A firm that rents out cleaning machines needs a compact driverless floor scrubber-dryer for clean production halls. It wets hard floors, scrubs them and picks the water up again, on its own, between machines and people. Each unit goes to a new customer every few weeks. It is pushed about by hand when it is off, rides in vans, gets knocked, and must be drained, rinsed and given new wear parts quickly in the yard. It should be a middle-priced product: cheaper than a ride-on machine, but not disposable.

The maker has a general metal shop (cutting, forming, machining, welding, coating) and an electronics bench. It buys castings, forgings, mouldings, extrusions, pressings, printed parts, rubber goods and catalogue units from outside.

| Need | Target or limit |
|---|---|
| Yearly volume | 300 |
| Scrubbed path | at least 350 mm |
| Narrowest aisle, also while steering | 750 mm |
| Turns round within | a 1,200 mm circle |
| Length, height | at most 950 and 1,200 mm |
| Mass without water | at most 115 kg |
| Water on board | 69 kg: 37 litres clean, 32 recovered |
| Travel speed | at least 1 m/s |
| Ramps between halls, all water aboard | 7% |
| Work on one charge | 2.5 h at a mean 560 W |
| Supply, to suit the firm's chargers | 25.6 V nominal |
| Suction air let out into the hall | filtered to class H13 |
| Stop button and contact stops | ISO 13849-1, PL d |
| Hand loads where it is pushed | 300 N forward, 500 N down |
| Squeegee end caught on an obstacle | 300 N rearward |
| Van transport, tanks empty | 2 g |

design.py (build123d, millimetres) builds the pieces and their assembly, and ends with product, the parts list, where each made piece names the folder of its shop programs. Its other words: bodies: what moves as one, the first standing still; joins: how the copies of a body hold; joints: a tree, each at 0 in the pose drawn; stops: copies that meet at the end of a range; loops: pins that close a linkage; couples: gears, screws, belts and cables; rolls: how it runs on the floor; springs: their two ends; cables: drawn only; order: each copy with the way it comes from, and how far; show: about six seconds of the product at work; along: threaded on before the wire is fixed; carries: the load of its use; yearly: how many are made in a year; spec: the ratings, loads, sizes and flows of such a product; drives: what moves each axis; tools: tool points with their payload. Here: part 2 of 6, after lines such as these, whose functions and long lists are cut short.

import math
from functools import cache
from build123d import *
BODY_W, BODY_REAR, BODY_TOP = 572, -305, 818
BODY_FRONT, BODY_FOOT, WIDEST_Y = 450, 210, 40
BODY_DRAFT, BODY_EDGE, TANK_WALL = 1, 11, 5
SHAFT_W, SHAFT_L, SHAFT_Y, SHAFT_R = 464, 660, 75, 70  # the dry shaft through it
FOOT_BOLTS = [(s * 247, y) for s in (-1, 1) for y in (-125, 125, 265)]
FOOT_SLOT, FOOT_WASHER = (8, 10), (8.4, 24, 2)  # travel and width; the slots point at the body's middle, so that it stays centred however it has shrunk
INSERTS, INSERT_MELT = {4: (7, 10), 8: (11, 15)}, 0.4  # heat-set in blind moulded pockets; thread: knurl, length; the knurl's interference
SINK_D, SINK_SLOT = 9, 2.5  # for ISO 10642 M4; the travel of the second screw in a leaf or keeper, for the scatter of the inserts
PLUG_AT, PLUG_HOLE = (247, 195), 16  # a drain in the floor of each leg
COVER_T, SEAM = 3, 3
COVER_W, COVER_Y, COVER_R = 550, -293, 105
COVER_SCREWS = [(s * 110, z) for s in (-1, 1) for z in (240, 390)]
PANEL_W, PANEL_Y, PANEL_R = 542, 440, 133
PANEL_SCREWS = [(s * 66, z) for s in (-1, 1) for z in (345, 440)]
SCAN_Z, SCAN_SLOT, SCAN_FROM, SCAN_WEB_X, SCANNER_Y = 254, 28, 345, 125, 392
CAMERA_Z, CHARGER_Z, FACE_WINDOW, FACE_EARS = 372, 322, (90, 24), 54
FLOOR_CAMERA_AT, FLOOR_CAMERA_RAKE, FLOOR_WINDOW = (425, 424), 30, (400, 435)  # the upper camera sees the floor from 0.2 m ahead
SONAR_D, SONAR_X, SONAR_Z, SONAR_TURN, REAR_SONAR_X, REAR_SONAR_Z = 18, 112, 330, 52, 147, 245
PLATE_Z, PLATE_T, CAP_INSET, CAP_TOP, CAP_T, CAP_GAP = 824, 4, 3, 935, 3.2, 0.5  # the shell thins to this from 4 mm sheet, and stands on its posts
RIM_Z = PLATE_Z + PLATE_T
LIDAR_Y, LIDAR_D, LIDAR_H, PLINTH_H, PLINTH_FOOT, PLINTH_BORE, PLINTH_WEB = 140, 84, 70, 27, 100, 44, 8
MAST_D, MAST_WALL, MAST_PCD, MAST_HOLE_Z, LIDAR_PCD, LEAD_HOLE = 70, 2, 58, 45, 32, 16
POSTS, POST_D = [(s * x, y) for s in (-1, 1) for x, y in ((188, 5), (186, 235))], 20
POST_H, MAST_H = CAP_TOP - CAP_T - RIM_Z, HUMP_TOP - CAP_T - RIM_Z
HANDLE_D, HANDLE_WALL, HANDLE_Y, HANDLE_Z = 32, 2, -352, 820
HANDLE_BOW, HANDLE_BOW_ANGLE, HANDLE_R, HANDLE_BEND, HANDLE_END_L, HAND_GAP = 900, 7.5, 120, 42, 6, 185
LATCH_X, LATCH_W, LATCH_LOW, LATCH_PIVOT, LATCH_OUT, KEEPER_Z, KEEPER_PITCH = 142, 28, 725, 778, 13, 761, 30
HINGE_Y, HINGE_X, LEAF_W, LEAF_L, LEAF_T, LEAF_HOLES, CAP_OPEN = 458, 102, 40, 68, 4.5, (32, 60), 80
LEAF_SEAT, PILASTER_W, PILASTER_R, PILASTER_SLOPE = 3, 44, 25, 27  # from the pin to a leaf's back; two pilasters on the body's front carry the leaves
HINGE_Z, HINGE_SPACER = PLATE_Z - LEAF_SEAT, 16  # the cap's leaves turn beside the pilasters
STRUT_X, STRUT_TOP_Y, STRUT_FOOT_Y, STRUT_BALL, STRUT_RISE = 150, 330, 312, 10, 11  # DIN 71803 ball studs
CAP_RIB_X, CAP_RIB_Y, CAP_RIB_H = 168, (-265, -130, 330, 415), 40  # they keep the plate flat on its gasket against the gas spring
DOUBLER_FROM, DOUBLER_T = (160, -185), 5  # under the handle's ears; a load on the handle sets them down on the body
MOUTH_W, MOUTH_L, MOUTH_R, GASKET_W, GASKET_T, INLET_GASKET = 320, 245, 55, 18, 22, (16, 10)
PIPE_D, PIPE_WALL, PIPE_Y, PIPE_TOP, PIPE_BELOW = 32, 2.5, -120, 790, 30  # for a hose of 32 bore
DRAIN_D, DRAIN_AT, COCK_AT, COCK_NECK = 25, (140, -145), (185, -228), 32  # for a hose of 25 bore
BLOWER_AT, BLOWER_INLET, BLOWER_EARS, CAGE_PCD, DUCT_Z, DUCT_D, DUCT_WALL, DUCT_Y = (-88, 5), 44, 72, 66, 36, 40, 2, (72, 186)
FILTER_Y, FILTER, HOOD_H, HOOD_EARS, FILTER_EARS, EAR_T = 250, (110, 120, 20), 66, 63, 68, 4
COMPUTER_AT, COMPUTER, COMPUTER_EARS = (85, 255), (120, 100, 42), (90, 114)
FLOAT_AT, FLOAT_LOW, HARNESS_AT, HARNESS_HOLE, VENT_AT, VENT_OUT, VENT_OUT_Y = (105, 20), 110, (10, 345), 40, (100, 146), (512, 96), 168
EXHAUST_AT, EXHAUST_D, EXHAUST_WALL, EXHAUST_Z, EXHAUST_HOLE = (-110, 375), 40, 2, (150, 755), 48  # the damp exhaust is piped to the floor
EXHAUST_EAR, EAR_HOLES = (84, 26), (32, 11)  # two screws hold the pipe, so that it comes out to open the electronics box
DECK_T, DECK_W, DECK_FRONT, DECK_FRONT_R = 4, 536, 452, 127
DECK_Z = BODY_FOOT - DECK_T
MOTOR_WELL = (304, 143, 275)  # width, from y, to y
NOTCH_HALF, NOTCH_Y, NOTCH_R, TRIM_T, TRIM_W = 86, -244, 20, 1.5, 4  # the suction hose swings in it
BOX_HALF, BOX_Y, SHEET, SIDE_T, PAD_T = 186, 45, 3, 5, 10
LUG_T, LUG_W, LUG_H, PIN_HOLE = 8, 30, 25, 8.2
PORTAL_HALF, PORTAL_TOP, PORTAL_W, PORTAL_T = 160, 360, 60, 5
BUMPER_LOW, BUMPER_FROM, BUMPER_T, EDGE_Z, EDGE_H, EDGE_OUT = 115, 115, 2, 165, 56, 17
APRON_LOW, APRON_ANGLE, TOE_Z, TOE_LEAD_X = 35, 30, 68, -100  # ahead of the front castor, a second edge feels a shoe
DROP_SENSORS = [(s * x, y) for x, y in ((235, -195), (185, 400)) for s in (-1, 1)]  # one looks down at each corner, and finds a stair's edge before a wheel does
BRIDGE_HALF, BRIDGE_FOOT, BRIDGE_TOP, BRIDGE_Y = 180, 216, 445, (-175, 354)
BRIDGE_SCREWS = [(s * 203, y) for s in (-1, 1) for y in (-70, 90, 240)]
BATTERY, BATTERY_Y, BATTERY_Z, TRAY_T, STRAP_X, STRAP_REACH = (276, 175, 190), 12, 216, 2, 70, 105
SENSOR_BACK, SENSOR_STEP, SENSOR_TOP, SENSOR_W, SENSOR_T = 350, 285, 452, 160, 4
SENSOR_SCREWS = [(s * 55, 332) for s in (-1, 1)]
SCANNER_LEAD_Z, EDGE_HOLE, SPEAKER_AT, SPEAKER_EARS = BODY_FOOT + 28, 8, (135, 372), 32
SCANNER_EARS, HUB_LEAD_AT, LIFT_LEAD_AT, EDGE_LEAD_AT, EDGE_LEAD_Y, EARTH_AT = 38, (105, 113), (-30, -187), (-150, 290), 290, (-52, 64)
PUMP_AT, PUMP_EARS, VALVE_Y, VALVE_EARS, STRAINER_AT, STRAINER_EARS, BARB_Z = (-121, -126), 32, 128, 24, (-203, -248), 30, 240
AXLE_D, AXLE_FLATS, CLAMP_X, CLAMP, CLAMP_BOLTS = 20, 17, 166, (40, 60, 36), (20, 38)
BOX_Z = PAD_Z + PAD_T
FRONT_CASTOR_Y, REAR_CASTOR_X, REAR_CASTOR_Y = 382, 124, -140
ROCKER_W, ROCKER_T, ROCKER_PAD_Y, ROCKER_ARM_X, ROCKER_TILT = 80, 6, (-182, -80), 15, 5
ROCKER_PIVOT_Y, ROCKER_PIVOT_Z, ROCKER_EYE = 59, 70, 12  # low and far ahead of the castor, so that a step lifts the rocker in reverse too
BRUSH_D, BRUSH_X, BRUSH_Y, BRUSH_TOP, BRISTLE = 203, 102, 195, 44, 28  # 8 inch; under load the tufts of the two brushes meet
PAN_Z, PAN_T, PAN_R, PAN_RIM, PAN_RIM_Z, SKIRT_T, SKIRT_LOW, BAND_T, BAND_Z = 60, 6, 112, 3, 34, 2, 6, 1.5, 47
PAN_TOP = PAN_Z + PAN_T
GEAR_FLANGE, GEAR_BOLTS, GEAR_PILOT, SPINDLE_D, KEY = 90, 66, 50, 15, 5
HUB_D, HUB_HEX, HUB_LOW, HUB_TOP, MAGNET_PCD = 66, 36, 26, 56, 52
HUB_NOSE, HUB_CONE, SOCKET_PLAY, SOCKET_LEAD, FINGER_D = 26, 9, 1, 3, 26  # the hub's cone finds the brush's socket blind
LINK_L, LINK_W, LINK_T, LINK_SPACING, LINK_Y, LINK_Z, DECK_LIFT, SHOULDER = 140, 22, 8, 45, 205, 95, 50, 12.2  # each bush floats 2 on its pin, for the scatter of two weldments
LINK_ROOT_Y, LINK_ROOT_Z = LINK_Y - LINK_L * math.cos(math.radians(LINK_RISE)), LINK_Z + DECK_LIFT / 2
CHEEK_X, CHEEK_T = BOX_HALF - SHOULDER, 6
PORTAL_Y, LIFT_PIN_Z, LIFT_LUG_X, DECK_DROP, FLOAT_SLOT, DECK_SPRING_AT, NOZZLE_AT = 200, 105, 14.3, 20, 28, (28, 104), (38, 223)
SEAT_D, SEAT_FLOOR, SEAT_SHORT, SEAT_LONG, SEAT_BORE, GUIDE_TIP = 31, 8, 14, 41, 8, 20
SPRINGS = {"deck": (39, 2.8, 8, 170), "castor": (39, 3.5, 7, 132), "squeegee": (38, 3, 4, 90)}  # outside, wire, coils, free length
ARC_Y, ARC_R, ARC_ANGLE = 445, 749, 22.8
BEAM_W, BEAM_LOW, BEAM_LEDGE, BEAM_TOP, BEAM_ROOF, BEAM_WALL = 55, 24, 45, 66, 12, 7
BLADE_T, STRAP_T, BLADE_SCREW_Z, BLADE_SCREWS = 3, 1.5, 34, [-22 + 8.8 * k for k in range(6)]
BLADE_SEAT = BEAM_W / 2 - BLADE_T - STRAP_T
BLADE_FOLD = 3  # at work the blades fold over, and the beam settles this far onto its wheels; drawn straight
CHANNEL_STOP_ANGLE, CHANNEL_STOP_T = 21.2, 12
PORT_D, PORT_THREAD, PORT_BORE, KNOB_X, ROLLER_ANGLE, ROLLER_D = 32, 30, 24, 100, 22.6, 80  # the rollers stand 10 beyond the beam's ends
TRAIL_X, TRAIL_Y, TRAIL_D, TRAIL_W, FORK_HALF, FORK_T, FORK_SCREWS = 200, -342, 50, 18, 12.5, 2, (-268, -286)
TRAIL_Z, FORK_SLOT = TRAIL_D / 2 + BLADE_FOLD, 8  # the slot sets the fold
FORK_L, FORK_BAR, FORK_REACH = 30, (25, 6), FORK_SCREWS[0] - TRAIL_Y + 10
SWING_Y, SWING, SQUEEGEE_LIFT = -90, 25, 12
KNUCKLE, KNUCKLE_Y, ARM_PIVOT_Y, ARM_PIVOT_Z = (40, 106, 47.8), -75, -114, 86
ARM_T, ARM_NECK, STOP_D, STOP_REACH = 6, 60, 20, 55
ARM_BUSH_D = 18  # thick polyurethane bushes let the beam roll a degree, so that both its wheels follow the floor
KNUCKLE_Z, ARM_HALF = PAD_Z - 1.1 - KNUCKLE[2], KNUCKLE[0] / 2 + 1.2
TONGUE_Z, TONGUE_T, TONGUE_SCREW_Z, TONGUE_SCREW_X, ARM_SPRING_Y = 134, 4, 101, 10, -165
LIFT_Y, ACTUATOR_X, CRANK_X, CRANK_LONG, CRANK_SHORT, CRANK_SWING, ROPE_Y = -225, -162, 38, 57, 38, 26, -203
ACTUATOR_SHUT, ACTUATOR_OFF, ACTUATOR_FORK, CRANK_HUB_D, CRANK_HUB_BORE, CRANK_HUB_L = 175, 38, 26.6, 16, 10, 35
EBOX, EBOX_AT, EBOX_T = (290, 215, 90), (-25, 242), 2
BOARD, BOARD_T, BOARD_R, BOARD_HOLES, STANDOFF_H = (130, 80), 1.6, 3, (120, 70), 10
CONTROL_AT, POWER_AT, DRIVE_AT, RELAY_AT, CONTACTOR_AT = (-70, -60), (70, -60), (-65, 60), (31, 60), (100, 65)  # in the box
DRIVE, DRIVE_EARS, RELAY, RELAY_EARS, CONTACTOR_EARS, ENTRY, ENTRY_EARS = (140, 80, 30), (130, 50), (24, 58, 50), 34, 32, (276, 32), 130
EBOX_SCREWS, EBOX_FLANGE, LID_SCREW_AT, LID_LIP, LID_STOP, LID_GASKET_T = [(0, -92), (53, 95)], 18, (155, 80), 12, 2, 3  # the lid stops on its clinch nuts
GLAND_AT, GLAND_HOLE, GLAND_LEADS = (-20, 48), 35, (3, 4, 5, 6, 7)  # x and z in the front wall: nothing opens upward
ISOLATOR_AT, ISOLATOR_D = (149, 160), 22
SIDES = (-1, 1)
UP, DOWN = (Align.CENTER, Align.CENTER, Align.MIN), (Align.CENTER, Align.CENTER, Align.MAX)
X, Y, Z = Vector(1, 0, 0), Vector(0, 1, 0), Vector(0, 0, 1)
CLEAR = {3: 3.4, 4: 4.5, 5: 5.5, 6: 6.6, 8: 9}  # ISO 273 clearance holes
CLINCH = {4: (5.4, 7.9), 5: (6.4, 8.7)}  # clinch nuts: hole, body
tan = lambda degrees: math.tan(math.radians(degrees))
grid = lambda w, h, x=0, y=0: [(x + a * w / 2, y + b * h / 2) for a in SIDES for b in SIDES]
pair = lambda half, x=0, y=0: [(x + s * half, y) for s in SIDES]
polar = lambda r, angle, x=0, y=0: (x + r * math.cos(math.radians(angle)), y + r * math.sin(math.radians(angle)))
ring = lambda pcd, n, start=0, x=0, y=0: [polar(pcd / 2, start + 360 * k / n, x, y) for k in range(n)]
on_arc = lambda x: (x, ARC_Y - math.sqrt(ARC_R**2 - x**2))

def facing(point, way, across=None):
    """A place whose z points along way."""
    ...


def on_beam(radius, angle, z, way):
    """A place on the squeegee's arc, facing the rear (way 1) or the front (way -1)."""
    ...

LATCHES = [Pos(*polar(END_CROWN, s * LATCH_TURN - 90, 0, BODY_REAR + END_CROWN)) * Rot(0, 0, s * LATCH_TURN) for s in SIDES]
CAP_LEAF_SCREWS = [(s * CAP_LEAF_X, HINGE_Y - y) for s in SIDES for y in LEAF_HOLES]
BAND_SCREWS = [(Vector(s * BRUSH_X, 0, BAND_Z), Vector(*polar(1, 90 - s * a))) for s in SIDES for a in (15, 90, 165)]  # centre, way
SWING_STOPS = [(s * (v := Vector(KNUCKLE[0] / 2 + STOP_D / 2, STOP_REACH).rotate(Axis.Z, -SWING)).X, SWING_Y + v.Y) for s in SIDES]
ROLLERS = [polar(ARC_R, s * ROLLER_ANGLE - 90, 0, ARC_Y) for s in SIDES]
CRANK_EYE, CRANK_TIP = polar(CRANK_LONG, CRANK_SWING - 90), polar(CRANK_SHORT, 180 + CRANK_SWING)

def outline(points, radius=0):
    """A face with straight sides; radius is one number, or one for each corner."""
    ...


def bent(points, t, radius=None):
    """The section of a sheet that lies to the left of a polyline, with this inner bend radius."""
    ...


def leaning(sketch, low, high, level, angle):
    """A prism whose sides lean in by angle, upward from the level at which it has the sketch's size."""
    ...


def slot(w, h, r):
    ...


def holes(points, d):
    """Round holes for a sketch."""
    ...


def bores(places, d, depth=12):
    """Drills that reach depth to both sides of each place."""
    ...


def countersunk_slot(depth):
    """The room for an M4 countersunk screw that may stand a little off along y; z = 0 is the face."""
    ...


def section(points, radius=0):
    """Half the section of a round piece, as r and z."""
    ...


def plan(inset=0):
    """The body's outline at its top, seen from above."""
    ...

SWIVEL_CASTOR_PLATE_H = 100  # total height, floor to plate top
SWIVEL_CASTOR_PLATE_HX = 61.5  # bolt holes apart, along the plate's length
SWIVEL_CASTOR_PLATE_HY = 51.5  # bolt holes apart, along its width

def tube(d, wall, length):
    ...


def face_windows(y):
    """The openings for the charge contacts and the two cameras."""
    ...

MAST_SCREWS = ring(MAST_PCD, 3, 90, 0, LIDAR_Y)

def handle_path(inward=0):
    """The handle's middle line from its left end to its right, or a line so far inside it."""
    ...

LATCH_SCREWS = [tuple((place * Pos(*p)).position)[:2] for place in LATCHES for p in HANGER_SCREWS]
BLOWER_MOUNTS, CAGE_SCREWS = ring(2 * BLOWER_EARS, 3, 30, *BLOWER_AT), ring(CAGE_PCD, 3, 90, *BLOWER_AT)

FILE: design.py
HOOD_SCREWS, FILTER_SCREWS, COMPUTER_SCREWS = pair(HOOD_EARS, BLOWER_AT[0], FILTER_Y), [(BLOWER_AT[0], FILTER_Y + s * FILTER_EARS) for s in SIDES], grid(*COMPUTER_EARS, *COMPUTER_AT)


def eared_plan(z):
    """The cap's outline, with two ears that reach out to the handle at this height."""
    edges, end, _ = handle_path(math.sqrt((HANDLE_D / 2) ** 2 - (z - HANDLE_Z) ** 2))
    with BuildSketch() as sketch:
        with BuildLine():
            add(edges)
            Polyline(end, (HAND_GAP, -200), (-HAND_GAP, -200), (-end.X, end.Y))
        make_face()
        with Locations((0, HANDLE_Y)):
            Rectangle(2 * HAND_GAP, 400, mode=Mode.SUBTRACT)
        add(plan(CAP_INSET))
    return sketch.sketch


def make_ear_doubler():
    x, y = DOUBLER_FROM
    with BuildPart() as doubler:
        with BuildSketch():
            add(eared_plan(HANDLE_Z))
            add(outline([(x, y - 40), (x + 40, y), (BODY_W, y), (BODY_W, HANDLE_Y), (x, HANDLE_Y)], [10, 10, 0, 0, 0]), mode=Mode.INTERSECT)
        extrude(amount=DOUBLER_T / 2, both=True)
    return doubler.part


def make_cap_rib():
    tops = [(y, high) for y, high in zip(CAP_RIB_Y, (6, CAP_RIB_H, CAP_RIB_H, 6))]
    with BuildPart() as rib:
        extrude(Plane.YZ * outline([(CAP_RIB_Y[0], 0), *tops, (CAP_RIB_Y[-1], 0)], [0, 3, 40, 40, 3, 0]), amount=PLATE_T / 2, both=True)
    return rib.part


def make_cap_plate():
    """The cap's floor, and the lid of the dirty tank."""
    with BuildPart() as plate:
        with BuildSketch():
            add(eared_plan(PLATE_Z))
            for place in LATCHES:
                add(place * slot(LATCH_W, 2 * LATCH_OUT + 11, 4))
            with Locations(*pair(HINGE_X, 0, HINGE_Y - 17.6)):  # they meet the hinges' heels
                RectangleRounded(LEAF_W - 4, 20, 3)
            add(holes([BLOWER_AT], BLOWER_INLET) + holes([HARNESS_AT], HARNESS_HOLE) + holes([FLOAT_AT], 10.5), mode=Mode.SUBTRACT)
            add(holes([*BLOWER_MOUNTS, (0, PIPE_Y)], 4) + holes(CAGE_SCREWS + HOOD_SCREWS + FILTER_SCREWS + COMPUTER_SCREWS, 3), mode=Mode.SUBTRACT)
            add(holes(POSTS + LATCH_SCREWS + CAP_LEAF_SCREWS, CLEAR[4]) + holes(MAST_SCREWS, CLEAR[6]), mode=Mode.SUBTRACT)
            with Locations((BLOWER_AT[0], FILTER_Y)):
                with GridLocations(0, 24, 1, 4):  # the exhaust leaves through the filter
                    SlotOverall(FILTER[0] - 20, 16, mode=Mode.SUBTRACT)
            with Locations(*pair(VENT_AT[0], 0, VENT_AT[1])):
                with GridLocations(0, 18, 1, 3):  # cooling air for the blower's motor and the computer comes up the dry shaft
                    SlotOverall(80, 10, mode=Mode.SUBTRACT)
            with Locations(*grid(*VENT_OUT, 0, VENT_OUT_Y)):  # and leaves over the body's top
                SlotOverall(80, 10, rotation=90, mode=Mode.SUBTRACT)
        extrude(amount=PLATE_T)
    return plate.part


def leaf_section():
    with BuildSketch() as leaf:
        with Locations((-LEAF_L / 2, LEAF_T / 2 - LEAF_SEAT)):
            Rectangle(LEAF_L, LEAF_T)
        Circle(7)
        heel = [tuple(Vector(RIM_Z - HINGE_Z, -reach).rotate(Axis.Z, CAP_OPEN - BODY_DRAFT))[:2] for reach in (4, 10)]  # it backs the gas spring's own stop
        add(outline([(2, 3), *heel, (heel[1][0], 10), (0, 10), (-4, 4)], [0, 0, 0.5, 2, 4, 0]))
    return leaf.sketch


def make_hinge_leaf():
    with BuildPart() as leaf:
        extrude(Plane.YZ * leaf_section(), amount=LEAF_W / 2, both=True)
        add(bores([facing((0, 0, 0), X)], PIN_HOLE, LEAF_W), mode=Mode.SUBTRACT)
        near, far = [Pos(0, -y, LEAF_T - LEAF_SEAT) for y in LEAF_HOLES]
        with Locations(near):
            CounterSinkHole(CLEAR[4] / 2, SINK_D / 2, counter_sink_angle=90)
        add(far * countersunk_slot(LEAF_T), mode=Mode.SUBTRACT)
    return leaf.part


def make_mast():
    with BuildPart() as mast:
        add(tube(MAST_D, MAST_WALL, MAST_H))
        add(bores([facing((MAST_D / 2, 0, MAST_HOLE_Z), X)], LEAD_HOLE), mode=Mode.SUBTRACT)
    return mast.part


LIDAR_SCREWS, LIDAR_DOWELS, PLINTH_TAP, DOWEL_DEEP = ring(LIDAR_PCD, 3, 30), ring(64, 2), 16, 5


def make_plinth():
    r, foot = LIDAR_D / 2, PLINTH_FOOT / 2
    with BuildPart() as plinth:
        with BuildSketch(Plane.XZ):
            with BuildLine():
                Polyline((r, 18), (r, PLINTH_H - 1), (r - 1, PLINTH_H), (LEAD_HOLE / 2, PLINTH_H), (LEAD_HOLE / 2, PLINTH_H - PLINTH_WEB), (PLINTH_BORE / 2, PLINTH_H - PLINTH_WEB), (PLINTH_BORE / 2, 0), (foot, 0), (foot, 2))
                TangentArc((r, 18), (foot, 2), tangent=(0, -1))
            make_face()
        revolve(axis=Axis.Z)
        add(bores([Pos(*p, PLINTH_H) for p in LIDAR_SCREWS], CLEAR[4]) + bores([Pos(*p, PLINTH_H) for p in LIDAR_DOWELS], 3, DOWEL_DEEP), mode=Mode.SUBTRACT)
        add(bores([Pos(*p) for p in ring(MAST_PCD, 3, 90)], 6, PLINTH_TAP), mode=Mode.SUBTRACT)
    return plinth.part


def make_blower_gasket():
    return tube(BLOWER_INLET + 2 * INLET_GASKET[0], *INLET_GASKET)


# ---- Chassis

def lug(hole, high=LUG_H, slotted=0):
    """Stands on z = 0; its hole runs along x."""
    with BuildPart() as piece:
        with BuildSketch(Plane.YZ):
            add(outline([(-LUG_W / 2, 0), (LUG_W / 2, 0), (LUG_W / 2, high + 12), (-LUG_W / 2, high + 12)], [0, 0, 12, 12]))
            with Locations((0, high - slotted / 2)):
                SlotCenterToCenter(slotted, hole, rotation=90, mode=Mode.SUBTRACT) if slotted else Circle(hole / 2, mode=Mode.SUBTRACT)
        extrude(amount=LUG_T / 2, both=True)
    return piece.part


def make_lug():
    return lug(PIN_HOLE)


def make_strut_lug():
    return lug(6)


def make_lift_lug():
    return lug(PIN_HOLE + 0.2, LIFT_PIN_Z - PAN_TOP, FLOAT_SLOT)  # the slot lets the deck float


STRAP_SCREWS = grid(2 * STRAP_X, 2 * STRAP_REACH, 0, BATTERY_Y)
PUMP_SCREWS, VALVE_SCREWS, SCANNER_SCREWS = pair(PUMP_EARS, *PUMP_AT), pair(VALVE_EARS, 0, VALVE_Y), pair(SCANNER_EARS, 0, SCANNER_Y)
STRAINER_SCREWS = [polar(s * STRAINER_EARS, -40, *STRAINER_AT) for s in SIDES]
SPEAKER_SCREWS = pair(SPEAKER_EARS, *SPEAKER_AT)
DECK_LEADS = [*pair(HUB_LEAD_AT[0], 0, HUB_LEAD_AT[1]), LIFT_LEAD_AT, EDGE_LEAD_AT]
REAR_CASTORS, DECK_SPRINGS = pair(REAR_CASTOR_X, 0, REAR_CASTOR_Y), pair(DECK_SPRING_AT[0], 0, DECK_SPRING_AT[1])
castor_bolts = lambda x, y: grid(SWIVEL_CASTOR_PLATE_HY, SWIVEL_CASTOR_PLATE_HX, x, y)


def make_chassis_deck():
    half, rear = DECK_W / 2, COVER_Y + COVER_T
    with BuildPart() as deck:
        with BuildSketch():
            add(outline([(-half, rear), (-NOTCH_HALF, rear), (-NOTCH_HALF, NOTCH_Y), (NOTCH_HALF, NOTCH_Y), (NOTCH_HALF, rear), (half, rear), (half, DECK_FRONT), (-half, DECK_FRONT)], [100, 3, NOTCH_R, NOTCH_R, 3, 100, DECK_FRONT_R, DECK_FRONT_R]))
            add(Pos(0, (MOTOR_WELL[1] + MOTOR_WELL[2]) / 2) * slot(MOTOR_WELL[0], MOTOR_WELL[2] - MOTOR_WELL[1], 6), mode=Mode.SUBTRACT)
            add(Pos(0, BATTERY_Y) * slot(BATTERY[0] - 50, 70, 15), mode=Mode.SUBTRACT)
            add([Pos(CRANK_X - 4, LIFT_Y) * slot(82, LUG_T + 2, 2), Pos(0, ROPE_Y) * slot(32, 18, 8)], mode=Mode.SUBTRACT)
            add(holes([COCK_AT], HARNESS_HOLE) + holes([EXHAUST_AT], EXHAUST_HOLE) + holes([SPEAKER_AT], 42) + holes(DECK_LEADS, LEAD_HOLE) + holes(castor_bolts(0, FRONT_CASTOR_Y), 14), mode=Mode.SUBTRACT)
            for x, y in FOOT_BOLTS:
                with Locations((x, y)):
                    SlotCenterToCenter(*FOOT_SLOT, rotation=math.degrees(math.atan2(y - SHAFT_Y, x)), mode=Mode.SUBTRACT)
            add(holes(pair(PLUG_AT[0], 0, PLUG_AT[1]), PLUG_HOLE + 10) + holes(DROP_SENSORS, SONAR_D + 0.4), mode=Mode.SUBTRACT)
            add(holes(BRIDGE_SCREWS + STRAP_SCREWS + SENSOR_SCREWS + REAR_CASTORS + DECK_SPRINGS + [EARTH_AT], 4), mode=Mode.SUBTRACT)
            add(holes(PUMP_SCREWS + VALVE_SCREWS + STRAINER_SCREWS + SCANNER_SCREWS + SPEAKER_SCREWS, 4), mode=Mode.SUBTRACT)
        extrude(amount=DECK_T)
    return deck.part


def channel(half, high, t):
    """A U with its underside on z = 0, and its outside so far from the middle."""
    return bent([(-half, high), (-half, 0), (half, 0), (half, high)], t)


def make_axle_box():
    with BuildPart() as box:
        extrude(Plane.YZ * channel(BOX_Y, DECK_Z - BOX_Z, SHEET), amount=BOX_HALF, both=True)
        add(bores([Pos(*p) for p in pair(90)], 12), mode=Mode.SUBTRACT)  # drains
    return box.part


def make_side_plate():
    front, low = LINK_ROOT_Y + 16, LINK_ROOT_Z - 15
    with BuildPart() as plate:
        with BuildSketch(Plane.YZ):
            add(outline([(-BOX_Y, BOX_Z), (BOX_Y - 12, BOX_Z), (BOX_Y + 4, low), (front, low), (front, DECK_Z), (-BOX_Y, DECK_Z)], [6, 6, 8, 12, 0, 0]))
            add(holes([(LINK_ROOT_Y, LINK_ROOT_Z + k * LINK_SPACING) for k in (0, 1)], PIN_HOLE), mode=Mode.SUBTRACT)
        extrude(amount=SIDE_T / 2, both=True)
    return plate.part


def make_axle_pad():
    with BuildPart() as pad:
        with BuildSketch():
            RectangleRounded(CLAMP[0], 2 * (BOX_Y - 2 * SHEET), 4)
            add(holes(grid(*CLAMP_BOLTS), 8), mode=Mode.SUBTRACT)
        extrude(amount=PAD_T)
    return pad.part


CLAMP_GAP, CLAMP_GROOVE = 0.3, AXLE_D + 0.2


def make_axle_clamp():
    with BuildPart() as clamp:  # it stops short of the pad, so that the bolts squeeze the axle's flats
        Box(*CLAMP, align=DOWN)
        Box(2 * CLAMP[0], CLAMP_GROOVE, AXLE_FLATS - CLAMP_GAP, align=DOWN, mode=Mode.SUBTRACT)
        chamfer(clamp.edges().filter_by(Axis.X).group_by(Axis.Z)[-1].sort_by(Axis.Y)[1:3], 0.5)
        with GridLocations(*CLAMP_BOLTS, 2, 2):
            Hole(CLEAR[8] / 2)
    return clamp.part


def make_pivot_pad():
    with BuildPart() as pad:
        with BuildSketch():
            add(outline([(-64, -15), (-64, -66), (-16, -108), (16, -108), (64, -66), (64, -15)], 8))
            add(holes([(0, SWING_Y)], 10) + holes(SWING_STOPS, 8), mode=Mode.SUBTRACT)
        extrude(amount=PAD_T)
    return pad.part


def make_castor_bracket():
    with BuildPart() as bracket:
        extrude(Plane.XZ * channel(58, DECK_Z - SWIVEL_CASTOR_PLATE_H, SHEET), amount=44, both=True)
        add(bores([Pos(*p) for p in castor_bolts(0, 0)], CLEAR[8]), mode=Mode.SUBTRACT)
    return bracket.part


def make_portal():
    with BuildPart() as portal:
        extrude(Plane.XZ * bent([(PORTAL_HALF, 0), (PORTAL_HALF, PORTAL_TOP - BODY_FOOT), (-PORTAL_HALF, PORTAL_TOP - BODY_FOOT), (-PORTAL_HALF, 0)], PORTAL_T, 6), amount=PORTAL_W / 2, both=True)
    return portal.part


def bumper_run(out):
    half = DECK_W / 2 + out
    return [(half, BUMPER_FROM), (half, DECK_FRONT + out), (-half, DECK_FRONT + out), (-half, BUMPER_FROM)]


def front_sector(angle):
    """The bumper's front, and so many degrees round both corners."""
    corner = (DECK_W / 2 - DECK_FRONT_R, DECK_FRONT - DECK_FRONT_R)
    x, y = polar(2 * DECK_FRONT_R, 90 - angle, *corner)
    return outline([corner, (x, y), (-x, y), (-corner[0], corner[1])])


def make_bumper_carrier():
    with BuildPart() as carrier:
        run = bent(bumper_run(BUMPER_T), BUMPER_T, DECK_FRONT_R)
        extrude(run, amount=BODY_FOOT - BUMPER_LOW)
        extrude(run & front_sector(APRON_ANGLE), amount=BUMPER_LOW - APRON_LOW, dir=-Z)
        leads = [facing((-DECK_W / 2, EDGE_LEAD_Y, EDGE_Z - BUMPER_LOW), X), *[facing((TOE_LEAD_X, DECK_FRONT, z - BUMPER_LOW), Y) for z in (TOE_Z, EDGE_Z)]]
        add(bores(leads, EDGE_HOLE), mode=Mode.SUBTRACT)  # the safety edges' leads
    return carrier.part


def make_cover_post():
    with BuildPart() as post:
        extrude(bent([(-20, 22), (-20, 0), (20, 0), (20, 22)], SHEET), amount=COVER_SCREWS[1][1] + 15 - BODY_FOOT)
        add(bores([facing((0, 0, z - BODY_FOOT), Y) for _, z in COVER_SCREWS[:2]], CLINCH[5][0]), mode=Mode.SUBTRACT)
    return post.part


def make_battery_tray():
    with BuildPart() as tray:
        extrude(Plane.XZ * channel(BATTERY[0] / 2 + 1 + TRAY_T, 30, TRAY_T), amount=BATTERY[1] / 2 - 2, both=True)
        add(bores([Pos(*EARTH_AT) * Pos(0, -BATTERY_Y)], 8), mode=Mode.SUBTRACT)  # room for the earth screw's tip
    return tray.part


def make_battery_mat():
    with BuildPart() as mat:
        extrude(slot(BATTERY[0] - 10, BATTERY[1] - 10, 8), amount=5)
    return mat.part


STRAP_HAT, STRAP_W = (BATTERY[1] / 2 + 0.5, BATTERY_Z + BATTERY[2] - BODY_FOOT, STRAP_REACH + 9), 30  # half its inside, its height, to its foot's end


def make_battery_strap():
    half, high, foot = STRAP_HAT
    with BuildPart() as strap:
        extrude(Plane.YZ * bent([(-foot, 0), (-half, 0), (-half, high), (half, high), (half, 0), (foot, 0)], TRAY_T, 2 * TRAY_T), amount=STRAP_W / 2, both=True)
        add(bores([Pos(0, s * STRAP_REACH) for s in SIDES], CLEAR[4]), mode=Mode.SUBTRACT)
    return strap.part


in_box = lambda x, y: (EBOX_AT[0] + x, EBOX_AT[1] + y)
DRIVE_SCREWS, CONTACTOR_SCREWS, ENTRY_SCREWS = grid(*DRIVE_EARS, *DRIVE_AT), pair(CONTACTOR_EARS, *CONTACTOR_AT), pair(ENTRY_EARS)
RELAY_SCREWS = [(RELAY_AT[0], RELAY_AT[1] + s * RELAY_EARS) for s in SIDES]
FLOOR_SCREWS = DRIVE_SCREWS + CONTACTOR_SCREWS + RELAY_SCREWS + ENTRY_SCREWS + EBOX_SCREWS
PIPE_SCREWS = pair(EAR_HOLES[0], EXHAUST_AT[0], EXHAUST_AT[1] + EAR_HOLES[1])
STANDOFFS = grid(*BOARD_HOLES, *CONTROL_AT) + grid(*BOARD_HOLES, *POWER_AT)
ENTRY_WINDOW = (2 * ENTRY_EARS - 16, ENTRY[1] - 4, 4)


def make_bridge():
    """Carries the dirty tank and the electronics over the battery."""
    high, inner = BRIDGE_TOP - BODY_FOOT - SHEET, BRIDGE_HALF - SHEET
    with BuildPart() as bridge:
        extrude(Plane.XZ.offset(-BRIDGE_Y[1]) * bent([(-BRIDGE_FOOT, 0), (-inner, 0), (-inner, high), (inner, high), (inner, 0), (BRIDGE_FOOT, 0)], SHEET, 4), amount=BRIDGE_Y[1] - BRIDGE_Y[0])
        with BuildSketch(Plane.XY.offset(high)):  # a forked tab carries the exhaust pipe
            x, y, half = EXHAUST_AT[0], EXHAUST_AT[1] + EXHAUST_EAR[1], EXHAUST_EAR[0] / 2
            add(outline([(x - half, BRIDGE_Y[1]), (x + half, BRIDGE_Y[1]), (x + half, y), (x - half, y)], [0, 0, 4, 4]))
        extrude(amount=SHEET)
        with BuildSketch(Plane.YZ):
            with Locations((sum(BRIDGE_Y) / 2, high / 2)):
                with GridLocations(168, 0, 3, 1):
                    RectangleRounded(136, high - 56, 20)
        extrude(amount=BRIDGE_FOOT, both=True, mode=Mode.SUBTRACT)
        with BuildSketch(Plane.XY.offset(high)):
            add(Pos(0, BATTERY_Y) * slot(BATTERY[0] + 10, BATTERY[1] + 10, 10))
            add([Pos(*p) * slot(STRAP_W + 6, 2 * STRAP_HAT[2] + 6, 6) for p in pair(STRAP_X, 0, BATTERY_Y)])  # the battery and its straps come out upward
            add(Pos(*EBOX_AT) * slot(*ENTRY_WINDOW))
            add(Pos(EXHAUST_AT[0], EXHAUST_AT[1] + EXHAUST_D / 2) * SlotCenterToCenter(EXHAUST_D, EXHAUST_D + 1, rotation=90, mode=Mode.PRIVATE))
            add(holes([(STRUT_X, STRUT_FOOT_Y)], 10) + holes([(0, PIPE_Y)], PIPE_D + 10) + holes([DRAIN_AT], DRAIN_D + 10) + holes([ISOLATOR_AT], ISOLATOR_D + 0.5) + holes([in_box(*p) for p in FLOOR_SCREWS] + PIPE_SCREWS, CLINCH[4][0]))
        extrude(amount=SHEET, mode=Mode.SUBTRACT)
        add(bores([Pos(*p) for p in BRIDGE_SCREWS], CLEAR[4]), mode=Mode.SUBTRACT)
    return bridge.part


FACE_Y = PANEL_Y - COVER_T
FACE_SCREWS = [(s * FACE_EARS, z) for z in (CHARGER_Z, CAMERA_Z) for s in SIDES]


def make_sensor_bracket():
    with BuildPart() as bracket:
        extrude(Plane.YZ * bent([(SENSOR_BACK - 30, BODY_FOOT), (SENSOR_BACK, BODY_FOOT), (SENSOR_BACK, SENSOR_STEP), (FACE_Y, SENSOR_STEP), (FACE_Y, SENSOR_TOP)], SENSOR_T), amount=SENSOR_W / 2, both=True)
        for window in face_windows(FACE_Y):
            extrude(window, amount=10, both=True, mode=Mode.SUBTRACT)
        add(bores([facing((x, FACE_Y, z), Y) for x, z in PANEL_SCREWS], CLINCH[5][0]) + bores([facing((x, FACE_Y, z), Y) for x, z in FACE_SCREWS], 3), mode=Mode.SUBTRACT)
        add(bores([Pos(*p, BODY_FOOT) for p in SENSOR_SCREWS], CLEAR[4]) + bores([facing((0, SENSOR_BACK, SCANNER_LEAD_Z), Y)], LEAD_HOLE), mode=Mode.SUBTRACT)
    return bracket.part


WEDGE_HALF, WEDGE_TAP = 8, 4.5


def make_camera_wedge(tapped=True):
    """Welded behind the sensor bracket; the upper camera's ear seats on it at the origin."""
    back, (y, z), look = FACE_Y - SENSOR_T - FLOOR_CAMERA_AT[0], polar(WEDGE_HALF, 90 - FLOOR_CAMERA_RAKE), (0, *polar(1, -FLOOR_CAMERA_RAKE))
    with BuildPart() as wedge:
        extrude(Plane.YZ * outline([(-y, -z), (y, z), (back, z), (back, -z - (back + y) * tan(FLOOR_CAMERA_RAKE))]), amount=LUG_T / 2, both=True)
        if tapped:
            add(rod((0, 0, 0), look, 3, WEDGE_TAP), mode=Mode.SUBTRACT)
    return wedge.part


def make_rocker():
    """The pad that carries a rear castor, and its spring right over it."""
    with BuildPart() as rocker:
        with BuildSketch():
            with Locations((0, sum(ROCKER_PAD_Y) / 2 - REAR_CASTOR_Y)):
                RectangleRounded(ROCKER_W, ROCKER_PAD_Y[1] - ROCKER_PAD_Y[0], 8)
            add(holes(castor_bolts(0, 0), PIN_HOLE) + holes([(0, 0)], 4), mode=Mode.SUBTRACT)
        extrude(amount=ROCKER_T)
    return rocker.part


def make_rocker_arm():
    """Runs forward under the axle; its finger stops on the axle box when the castor hangs."""
    pad, nose, low, high, front = SWIVEL_CASTOR_PLATE_H + ROCKER_T, ROCKER_PAD_Y[1], ROCKER_PIVOT_Z - ROCKER_EYE, ROCKER_PIVOT_Z + ROCKER_EYE, ROCKER_PIVOT_Y + ROCKER_EYE
    under_side = [(nose - 36, pad), (nose, pad), (nose, 88), (nose + 36, low), (front, low)]
    top_side = [(front, high), (BOX_Y + 12, high + 12), (BOX_Y + 10, BOX_Z + 22), (BOX_Y, BOX_Z + 22), (BOX_Y, high), (-BOX_Y + 10, high), (nose + 6, pad + 16), (nose - 36, pad + 8)]
    with BuildPart() as arm:
        with BuildSketch(Plane.YZ):
            add(outline(under_side + top_side, [0, 0, 10, 30, 11, 11, 10, 3, 1, 10, 20, 15, 3]))
            add(holes([(ROCKER_PIVOT_Y, ROCKER_PIVOT_Z)], PIN_HOLE), mode=Mode.SUBTRACT)
        extrude(amount=ROCKER_T / 2, both=True)
    return arm.part


def make_rocker_lug():
    """Welded up the axle box's front; narrow above, where the links' pins go by."""
    low, front, strip = ROCKER_PIVOT_Z - ROCKER_EYE, ROCKER_PIVOT_Y + ROCKER_EYE, BOX_Y + 12
    with BuildPart() as piece:
        with BuildSketch(Plane.YZ):
            add(outline([(BOX_Y, low), (front, low), (front, 95), (strip, 110), (strip, DECK_Z), (BOX_Y, DECK_Z)], [11, 11, 10, 10, 0, 0]))
            add(holes([(ROCKER_PIVOT_Y, ROCKER_PIVOT_Z)], PIN_HOLE), mode=Mode.SUBTRACT)
        extrude(amount=LUG_T / 2, both=True)
    return piece.part


def spring_seat(high, tip):
    with BuildPart() as seat:
        r = SEAT_D / 2
        revolve(section([(CLEAR[4] / 2, 0), (r, 0), (r, SEAT_SHORT - 3), (tip / 2, high), (SEAT_BORE / 2, high), (SEAT_BORE / 2, SEAT_FLOOR), (CLEAR[4] / 2, SEAT_FLOOR)]), Axis.Z)
    return seat.part


def make_spring_seat():
    return spring_seat(SEAT_SHORT, SEAT_D - 3)


def make_spring_guide():
    """In a castor spring, two of them meet as the rocker's upper stop."""
    return spring_seat(SEAT_LONG, GUIDE_TIP)


FITTED = {"deck": DECK_Z - PAN_TOP, "castor": DECK_Z - SWIVEL_CASTOR_PLATE_H - ROCKER_T, "squeegee": TONGUE_Z - BEAM_TOP - ARM_T}


def make_deck_spring():
    return tube(*SPRINGS["deck"][:2], FITTED["deck"])


def make_castor_spring():
    return tube(*SPRINGS["castor"][:2], FITTED["castor"])


def make_squeegee_spring():
    return tube(*SPRINGS["squeegee"][:2], FITTED["squeegee"])


# ---- Brush deck

GEAR_SCREWS = [p for s in SIDES for p in grid(GEAR_BOLTS, GEAR_BOLTS, s * BRUSH_X, 0)]
NOZZLES = pair(NOZZLE_AT[0], 0, NOZZLE_AT[1] - BRUSH_Y)


def make_brush_plate():
    with BuildPart() as plate:
        with BuildSketch():
            SlotCenterToCenter(2 * BRUSH_X, 2 * PAN_R)
            add(holes(pair(BRUSH_X), GEAR_PILOT + 0.3) + holes(GEAR_SCREWS, CLEAR[6]) + holes(NOZZLES, 10) + holes([(x, y - BRUSH_Y) for x, y in DECK_SPRINGS], 4), mode=Mode.SUBTRACT)
        extrude(amount=PAN_T)
    return plate.part


def pan_band(inside, t, low, high, hole):
    """A strip round the brushes, open at the rear where the water leaves."""
    with BuildPart() as band:
        with BuildSketch(Plane.XY.offset(low)):
            SlotCenterToCenter(2 * BRUSH_X, 2 * (inside + t))
            SlotCenterToCenter(2 * BRUSH_X, 2 * inside, mode=Mode.SUBTRACT)
            with Locations((0, -PAN_R)):
                Rectangle(2 * BRUSH_X - 40, 40, mode=Mode.SUBTRACT)
        extrude(amount=high - low)
        add(bores([facing(centre + way * inside, way) for centre, way in BAND_SCREWS], hole), mode=Mode.SUBTRACT)
    return band.part


def make_brush_rim():
    return pan_band(PAN_R - PAN_RIM, PAN_RIM, PAN_RIM_Z, PAN_Z, CLEAR[4])


def make_skirt():
    return pan_band(PAN_R, SKIRT_T, SKIRT_LOW, PAN_Z, CLEAR[4])


def make_skirt_strap():
    return pan_band(PAN_R + SKIRT_T, BAND_T, BAND_Z - 10, BAND_Z + 10, CLEAR[4])


def make_link_cheek():
    top = LINK_Z + LINK_SPACING - PAN_TOP
    with BuildPart() as cheek:
        with BuildSketch(Plane.YZ):
            add(outline([(-36, 0), (36, 0), (14, top + 13), (-14, top + 13)], [0, 0, 12, 12]))
            add(holes([(0, top), (0, top - LINK_SPACING)], PIN_HOLE), mode=Mode.SUBTRACT)
        extrude(amount=CHEEK_T / 2, both=True)
    return cheek.part


def make_link():
    with BuildPart() as link:
        with BuildSketch():
            with Locations((LINK_L / 2, 0)):
                SlotCenterToCenter(LINK_L, LINK_W)
            add(holes([(0, 0), (LINK_L, 0)], 12), mode=Mode.SUBTRACT)  # 12 H7 for the bushes
        extrude(amount=LINK_T / 2, both=True)
    return link.part


HUB_STEP, HUB_H, MAGNET = BRUSH_TOP - HUB_LOW, HUB_TOP - HUB_LOW, (10.15, 3)  # pockets for the glued 10 x 3 magnets
HUB_MAGNETS, KEYWAY_TO = ring(MAGNET_PCD, 3, 90), SPINDLE_D / 2 + 2.3  # DIN 6885 keyway


def make_brush_hub():
    with BuildPart() as hub:
        with BuildSketch():
            RegularPolygon(HUB_HEX / 2, 6, major_radius=False)
        extrude(amount=HUB_STEP)
        revolve(section([(HUB_NOSE / 2, 0), (HUB_NOSE / 2 + HUB_CONE, 0), (HUB_NOSE / 2 + HUB_CONE, HUB_CONE)]), Axis.Z, mode=Mode.SUBTRACT)
        with Locations((0, 0, HUB_STEP)):
            Cylinder(HUB_D / 2, HUB_H - HUB_STEP, align=UP)
        Hole(SPINDLE_D / 2)
        chamfer(hub.edges().filter_by(GeomType.CIRCLE).group_by(Axis.Z)[-1], 0.5)
        with Locations((KEYWAY_TO / 2, 0, 0)):
            Box(KEYWAY_TO, KEY, HUB_H, align=UP, mode=Mode.SUBTRACT)
        add(bores([Pos(*p, HUB_STEP) for p in HUB_MAGNETS], *MAGNET), mode=Mode.SUBTRACT)
    return hub.part


# ---- Squeegee

def beam_plan(width):
    with BuildSketch() as sketch:
        SlotArc(Edge.make_three_point_arc(*[polar(ARC_R, a - 90, 0, ARC_Y) for a in (-ARC_ANGLE, 0, ARC_ANGLE)]), width)
    return sketch.sketch


def beam_channel(low=BEAM_LOW - 5):
    with BuildPart() as room:
        add(leaning(beam_plan(2 * (BLADE_SEAT - BEAM_WALL)), low, BEAM_TOP - BEAM_ROOF, BEAM_LOW, 2))
        fillet(room.faces().sort_by(Axis.Z)[-1].edges(), 4)
    return room.part

KNOBS, FORK_BOLTS = [on_arc(s * KNOB_X) for s in SIDES], [(s * TRAIL_X, y) for s in SIDES for y in FORK_SCREWS]
blade_screws = lambda radius, way: [on_beam(ARC_R + way * radius, a, BLADE_SCREW_Z, way) for a in BLADE_SCREWS]


def make_beam():
    with BuildPart() as beam:
        extrude(Pos(0, 0, BEAM_LEDGE) * beam_plan(BEAM_W), amount=BEAM_TOP - BEAM_LEDGE, dir=Z)
        extrude(Pos(0, 0, BEAM_LOW) * beam_plan(2 * BLADE_SEAT), amount=BEAM_LEDGE - BEAM_LOW, dir=Z)
        add(beam_channel(), mode=Mode.SUBTRACT)
        top = lambda points: [Pos(*p, BEAM_TOP) for p in points]
        add(bores(top([on_arc(0)]), PORT_THREAD, 18) + bores(top(KNOBS + ROLLERS), 8, 16) + bores(top(FORK_BOLTS), 5, 16), mode=Mode.SUBTRACT)
        add(bores(blade_screws(BLADE_SEAT, 1) + blade_screws(BLADE_SEAT, -1), 5, 10), mode=Mode.SUBTRACT)
    return beam.part


def make_channel_stop():
    """Shuts one end of the channel, between the blades."""
    half, roof = BLADE_SEAT - BEAM_WALL, BEAM_TOP - BEAM_ROOF
    right = [(BLADE_SEAT, BLADE_FOLD), (BLADE_SEAT, BEAM_LOW), (half, BEAM_LOW), (half - (roof - BEAM_LOW) * tan(2), roof)]
    with BuildPart() as stop:
        extrude(outline([*right, *[(-x, z) for x, z in right[::-1]]], [0, 0, 0, 4, 4, 0, 0, 0]), amount=CHANNEL_STOP_T / 2, both=True)
    return stop.part


def arc_strip(way, inside, t, low, notches=0):
    """A strip on the beam's rear (way 1) or front (way -1) face."""
    with BuildPart() as strip:
        with BuildSketch(Plane((0, ARC_Y, 0), x_dir=(*polar(1, -90 - ARC_ANGLE), 0), z_dir=(*polar(1, -180 - ARC_ANGLE), 0))):
            with Locations((ARC_R + way * (inside + t / 2), (low + BEAM_LEDGE) / 2)):
                Rectangle(t, BEAM_LEDGE - low)
        revolve(axis=Axis((0, ARC_Y, 0), Z), revolution_arc=2 * ARC_ANGLE)
        add(bores(blade_screws(inside, way), CLEAR[5]), mode=Mode.SUBTRACT)
        for k in range(notches):  # the water gets in here
            with Locations(Location((*polar(ARC_R - inside, (k - notches // 2) * 5.5 - 90, 0, ARC_Y), 0), (0, 0, (k - notches // 2) * 5.5))):
                Box(5, 20, 16, mode=Mode.SUBTRACT)
    return strip.part


def make_rear_blade():
    return arc_strip(1, BLADE_SEAT, BLADE_T, 0)


def make_front_blade():
    return arc_strip(-1, BLADE_SEAT, BLADE_T, 0, 7)


def make_rear_strap():
    return arc_strip(1, BLADE_SEAT + BLADE_T, STRAP_T, BEAM_LOW - 2)


def make_front_strap():
    return arc_strip(-1, BLADE_SEAT + BLADE_T, STRAP_T, BEAM_LOW - 2)


def make_port():
    r, m, bore = PORT_D / 2, PORT_THREAD / 2, PORT_BORE / 2
    with BuildPart() as port:  # for a hose of 32 bore; M30 x 1.5 into the beam
        revolve(section([(bore, -BEAM_ROOF), (m - 1, -BEAM_ROOF), (m, 1 - BEAM_ROOF), (m, -2.5), (m - 1.1, -2.5), (m - 1.1, 0), (26, 0), (26, 10), (24, 12), (r, 12), (r, 34), (r - 1, 36), (bore, 36)]), Axis.Z)
    return port.part


def make_roller():
    r = ROLLER_D / 2
    with BuildPart() as roller:
        revolve(section([(5.05, 0.1), (11, 0.1), (12, 2), (r, 2), (r, 20), (r - 12, 20), (r - 16, 15.9), (5.05, 15.9)], [0, 0, 0, 4, 4, 0, 0, 0]), Axis.Z)
    return roller.part


def make_wheel_fork():
    """Welded under its bar at z = 0; the wheel's axle is at y = 0."""
    drop = BEAM_TOP - TRAIL_Z
    with BuildPart() as fork:
        extrude(Plane.XZ * bent([(-FORK_HALF, -drop - 14), (-FORK_HALF, -FORK_T), (FORK_HALF, -FORK_T), (FORK_HALF, -drop - 14)], FORK_T), amount=FORK_L / 2, both=True)
        fillet(fork.edges().filter_by(Axis.X).group_by(Axis.Z)[0], 10)
        with BuildSketch(Plane.YZ):
            with Locations((0, -drop)):
                SlotCenterToCenter(FORK_SLOT, 6.4, rotation=90)
        extrude(amount=30, both=True, mode=Mode.SUBTRACT)
    return fork.part


def make_fork_bar():
    """Lies on the beam at z = 0, and carries the fork behind it."""
    with BuildPart() as bar:
        with BuildSketch():
            with Locations((0, (FORK_REACH - FORK_L / 2) / 2)):
                RectangleRounded(FORK_BAR[0], FORK_REACH + FORK_L / 2, 4)
            add(holes([(0, y - TRAIL_Y) for y in FORK_SCREWS], CLEAR[5]), mode=Mode.SUBTRACT)
        extrude(amount=FORK_BAR[1])
    return bar.part


KNUCKLE_REAR, KNUCKLE_TAP = KNUCKLE_Y - KNUCKLE[1] / 2, 10


def make_knuckle():
    with BuildPart() as knuckle:
        Box(*KNUCKLE, align=UP)
        add(bores([Pos(0, SWING_Y - KNUCKLE_Y)], 14, 60) + bores([facing((0, ARM_PIVOT_Y - KNUCKLE_Y, ARM_PIVOT_Z - KNUCKLE_Z), X)], ARM_BUSH_D, 60), mode=Mode.SUBTRACT)  # H7 for the bushes
        chamfer(knuckle.edges().filter_by(GeomType.CIRCLE), 0.4)
        add(bores([facing((s * TONGUE_SCREW_X, -KNUCKLE[1] / 2, TONGUE_SCREW_Z - KNUCKLE_Z), Y) for s in SIDES], 5, KNUCKLE_TAP), mode=Mode.SUBTRACT)
    return knuckle.part


def make_spring_tongue():
    with BuildPart() as tongue:
        extrude(Plane.YZ * bent([(KNUCKLE_REAR, TONGUE_SCREW_Z - 9), (KNUCKLE_REAR, TONGUE_Z + TONGUE_T), (ARM_SPRING_Y - 20, TONGUE_Z + TONGUE_T)], TONGUE_T), amount=19, both=True)
        add(bores([facing((s * TONGUE_SCREW_X, KNUCKLE_REAR, TONGUE_SCREW_Z), Y) for s in SIDES], CLEAR[5]) + bores([Pos(0, ARM_SPRING_Y, TONGUE_Z)], 4), mode=Mode.SUBTRACT)
    return tongue.part


def make_squeegee_arm():
    right = [(ARM_NECK / 2, KNUCKLE_REAR - 8), (ARM_NECK / 2, -232), (128, -282), (128, -313), (31, -313), (31, -272)]
    with BuildPart() as arm:
        with BuildSketch():
            add(outline([*right, *[(-x, y) for x, y in right[::-1]]], [3, 25, 8, 6, 6, 14, 14, 6, 6, 8, 25, 3]))
            with Locations(*[(x, y - 20) for x, y in KNOBS]):  # open slots: the beam slides off once the knobs are loose
                SlotCenterToCenter(40, CLEAR[8], rotation=90, mode=Mode.SUBTRACT)
            add(holes([(0, ARM_SPRING_Y)], 4) + holes([(0, ROPE_Y)], 5), mode=Mode.SUBTRACT)
        extrude(amount=ARM_T)
    return arm.part


def make_arm_cheek():
    low, front, top = BEAM_TOP + ARM_T, ARM_PIVOT_Y + 13, ARM_PIVOT_Z + 14
    with BuildPart() as cheek:
        with BuildSketch(Plane.YZ):
            add(outline([(-215, low), (front, low), (front, top), (-150, top), (-215, low + 8)], [0, 12, 12, 40, 0]))
            add(holes([(ARM_PIVOT_Y, ARM_PIVOT_Z)], 10.1), mode=Mode.SUBTRACT)
        extrude(amount=SHEET / 2, both=True)
    return cheek.part


def make_crank():
    with BuildPart() as crank:
        with BuildSketch():
            SlotCenterPoint((CRANK_EYE[0] / 2, CRANK_EYE[1] / 2), CRANK_EYE, 20)
            SlotCenterPoint((CRANK_TIP[0] / 2, CRANK_TIP[1] / 2), CRANK_TIP, 18)
            Circle(13)
            add(holes([(0, 0)], CRANK_HUB_D) + holes([CRANK_EYE], PIN_HOLE) + holes([CRANK_TIP], 6), mode=Mode.SUBTRACT)
        extrude(amount=LUG_T / 2, both=True)
    return crank.part


def make_crank_hub():
    return tube(CRANK_HUB_D, (CRANK_HUB_D - CRANK_HUB_BORE) / 2, CRANK_HUB_L)  # H7 for the bushes


# ---- Electronics

LID_SCREWS, LID_Z, LID_HALF = grid(2 * LID_SCREW_AT[0], 2 * LID_SCREW_AT[1]), EBOX[2] + LID_STOP, EBOX[1] / 2 + EBOX_T + 0.2
GLAND, GLAND_HOLES = facing((GLAND_AT[0], EBOX[1] / 2, GLAND_AT[1]), Y, X), ring(16, len(GLAND_LEADS))


def make_electronics_box():
    """Its walls meet at the corners, where a bead of sealant closes them; the bend reliefs under them are its drains."""
    w, l, h = EBOX
    left, relief = [(-w / 2 - EBOX_FLANGE, h - EBOX_T), (-w / 2, h - EBOX_T), (-w / 2, 0)], 2 * EBOX_T + 0.5
    above = outline([(-w, relief), (w, relief), (w, h + 1), (-w, h + 1)])
    with BuildPart() as box:
        for plane, walls, across in ((Plane.YZ, channel(l / 2, h, EBOX_T), w), (Plane.XZ, bent([*left, *[(-x, z) for x, z in left[::-1]]], EBOX_T), l)):
            extrude(plane * walls, amount=across / 2 - relief, both=True)
            extrude(plane * (walls & above), amount=across / 2 - EBOX_T - 0.2, both=True)
        extrude(slot(*ENTRY_WINDOW), amount=EBOX_T, mode=Mode.SUBTRACT)
        add(bores([Pos(*p) for p in FLOOR_SCREWS], CLEAR[4], 3) + bores([Pos(*p) for p in STANDOFFS], 4.2, 3) + bores([Pos(*p, h) for p in LID_SCREWS], CLINCH[4][0], 3) + bores([GLAND], GLAND_HOLE, 3), mode=Mode.SUBTRACT)
    return box.part


def make_electronics_lid():
    with BuildPart() as lid:
        extrude(Plane.YZ * bent([(-LID_HALF, LID_Z - LID_LIP), (-LID_HALF, LID_Z), (LID_HALF, LID_Z), (LID_HALF, LID_Z - LID_LIP)], EBOX_T), amount=EBOX[0] / 2 + EBOX_FLANGE, both=True)
        add(bores([Pos(*p, LID_Z) for p in LID_SCREWS], CLEAR[4]), mode=Mode.SUBTRACT)
    return lid.part


def make_lid_gasket():
    w, l, _ = EBOX
    with BuildPart() as gasket:
        with BuildSketch():
            RectangleRounded(w + 11, l, 3)
            RectangleRounded(w - 10, l - 18, 3, mode=Mode.SUBTRACT)
        extrude(amount=LID_GASKET_T)
    return gasket.part


def board():
    with BuildPart() as piece:
        with BuildSketch():
            RectangleRounded(*BOARD, BOARD_R)
            add(holes(grid(*BOARD_HOLES), 3.2), mode=Mode.SUBTRACT)
        extrude(amount=BOARD_T)
    return piece.part


def make_control_board():
    return board()


def make_power_board():
    return board()


# ---- Standard parts

SOCKET_HEADS = {3: (5.5, 2.5), 4: (7, 3), 5: (8.5, 4), 6: (10, 5), 8: (13, 6)}  # ISO 4762: head, key
BUTTON_HEADS = {3: (5.7, 1.65, 2), 4: (7.6, 2.2, 2.5), 5: (9.5, 2.75, 3), 6: (10.5, 3.3, 4)}  # ISO 7380: head, height, key
SHOULDERS = {8: (6, 11, 2.6, 13, 5.5, 4), 10: (8, 13, 2.8, 16, 7, 5), 12: (10, 16, 3, 18, 9, 6)}  # ISO 7379: thread, its length, neck, head, height, key
PITCH = {3: 0.5, 4: 0.7, 5: 0.8, 6: 1, 8: 1.25, 10: 1.5}
PIN_END = 3  # from a clevis pin's groove to its end


def hexagon(across):
    with BuildSketch() as sketch:
        RegularPolygon(across / 2, 6, major_radius=False)
    return sketch.sketch


def turned(points, radius=0):
    with BuildPart() as piece:
        revolve(section(points, radius), Axis.Z)
    return piece.part


def rod(start, way, d, length):
    return Solid.make_cylinder(d / 2, length, Plane(Vector(start), z_dir=Vector(way)))


def screw(d, length, head, key, top):
    """A shank under z = 0, with a head of this half section and a hexagon socket in its top."""
    with BuildPart() as piece:
        revolve(section([(0, -length), (0.42 * d, -length), (d / 2, 0.08 * d - length), *head]), Axis.Z)
        extrude(Pos(0, 0, top) * hexagon(key), amount=-0.5 * key, mode=Mode.SUBTRACT)
    return piece.part


@cache
def make_socket_screw(d, length):
    head, key = SOCKET_HEADS[d]
    return screw(d, length, [(d / 2, 0), (head / 2, 0), (head / 2, 0.9 * d), (head / 2 - 0.1 * d, d), (0, d)], key, d)


@cache
def make_button_screw(d, length):
    head, high, key = BUTTON_HEADS[d]
    return screw(d, length, [(d / 2, 0), (head / 2, 0), (head / 2, 0.15 * high), (0.38 * head, 0.68 * high), (0.2 * head, high), (0, high)], key, high)


@cache
def make_countersunk_screw(length):  # M4
    return screw(4, length, [(2, -2.48), (4.48, 0), (0, 0)], 2.5, 0)


def make_tapping_screw():
    with BuildPart() as piece:
        revolve(section([(0, -16), (0.4, -16), (2.1, -12.6), (2.1, 0), (4, 0), (4, 2), (2.6, 3.5), (0, 3.5)]), Axis.Z)
        with Locations((0, 0, 3.5)):
            Box(4.2, 0.9, 3, mode=Mode.SUBTRACT)
            Box(0.9, 4.2, 3, mode=Mode.SUBTRACT)
    return piece.part


@cache
def make_shoulder_screw(d, length):
    m, thread, neck, head, high, key = SHOULDERS[d]
    return screw(m, thread, [(m / 2, -neck), (0.39 * m, -neck), (0.39 * m, 0), (d / 2, 0), (d / 2, length), (head / 2, length), (head / 2, length + high - 0.6), (head / 2 - 0.6, length + high), (0, length + high)], key, length + high)


@cache
def make_nut(d, across, high, collar=0):
    with BuildPart() as nut:
        extrude(hexagon(across), amount=high)
        revolve(section([(0, 0), (across / 2, 0), (0.6 * across, 0.07 * across), (0.6 * across, high - 0.07 * across), (across / 2, high), (0, high)]), Axis.Z, mode=Mode.INTERSECT)
        if collar:  # it holds the nylon ring
            with Locations((0, 0, high)):
                Cone(0.47 * across, 0.4 * across, collar, align=UP)
        Hole(d / 2)
    return nut.part


def make_washer(bore, d, t):
    return tube(d, (d - bore) / 2, t)


@cache
def make_clevis_pin(length):  # 8 mm, grooved for a DIN 6799 clip
    groove = PIN_END - length
    return turned([(0, -length), (3.2, -length), (4, 0.8 - length), (4, groove - 0.75), (3, groove - 0.75), (3, groove), (4, groove), (4, 0), (7, 0), (7, 2), (6, 3), (0, 3)])


def make_e_clip():
    with BuildPart() as clip:
        with BuildSketch():
            Circle(6)
            Circle(3, mode=Mode.SUBTRACT)
            Polygon((0, -2.6), (3, -2.6), (7, -3.2), (7, 3.2), (3, 2.6), (0, 2.6), align=None, mode=Mode.SUBTRACT)
        extrude(amount=0.7)
    return clip.part


@cache
def make_bush(bore, length, flange, outside=0):
    r, out = bore / 2 + 0.03, (outside or bore + 2) / 2
    return turned([(r, 1 - length), (out - 0.3, 1 - length), (out, 1.8 - length), (out, 0), (flange / 2, 0), (flange / 2, 1), (r, 1)])


def make_insert(d):
    """Its face is flush with the wall."""
    knurl, length = INSERTS[d]
    r = (knurl - INSERT_MELT) / 2 + 0.03  # the knurl's teeth, which melt into the pocket's wall, are left off
    return turned([(d / 2, 0), (r, 0), (r, 1 - length), (r - 0.3, -length), (d / 2, -length)])


def make_clinch_nut(d):
    shank, body = CLINCH[d]
    return turned([(d / 2, -0.9), (shank / 2, -0.9), (shank / 2, 0), (body / 2, 0), (body / 2, 2), (d / 2, 2)])


def make_standoff():
    return tube(4.2, 0.6, STANDOFF_H)


def make_dowel():
    return turned([(0, 0), (1.2, 0), (1.5, 0.3), (1.5, 9.7), (1.2, 10), (0, 10)])
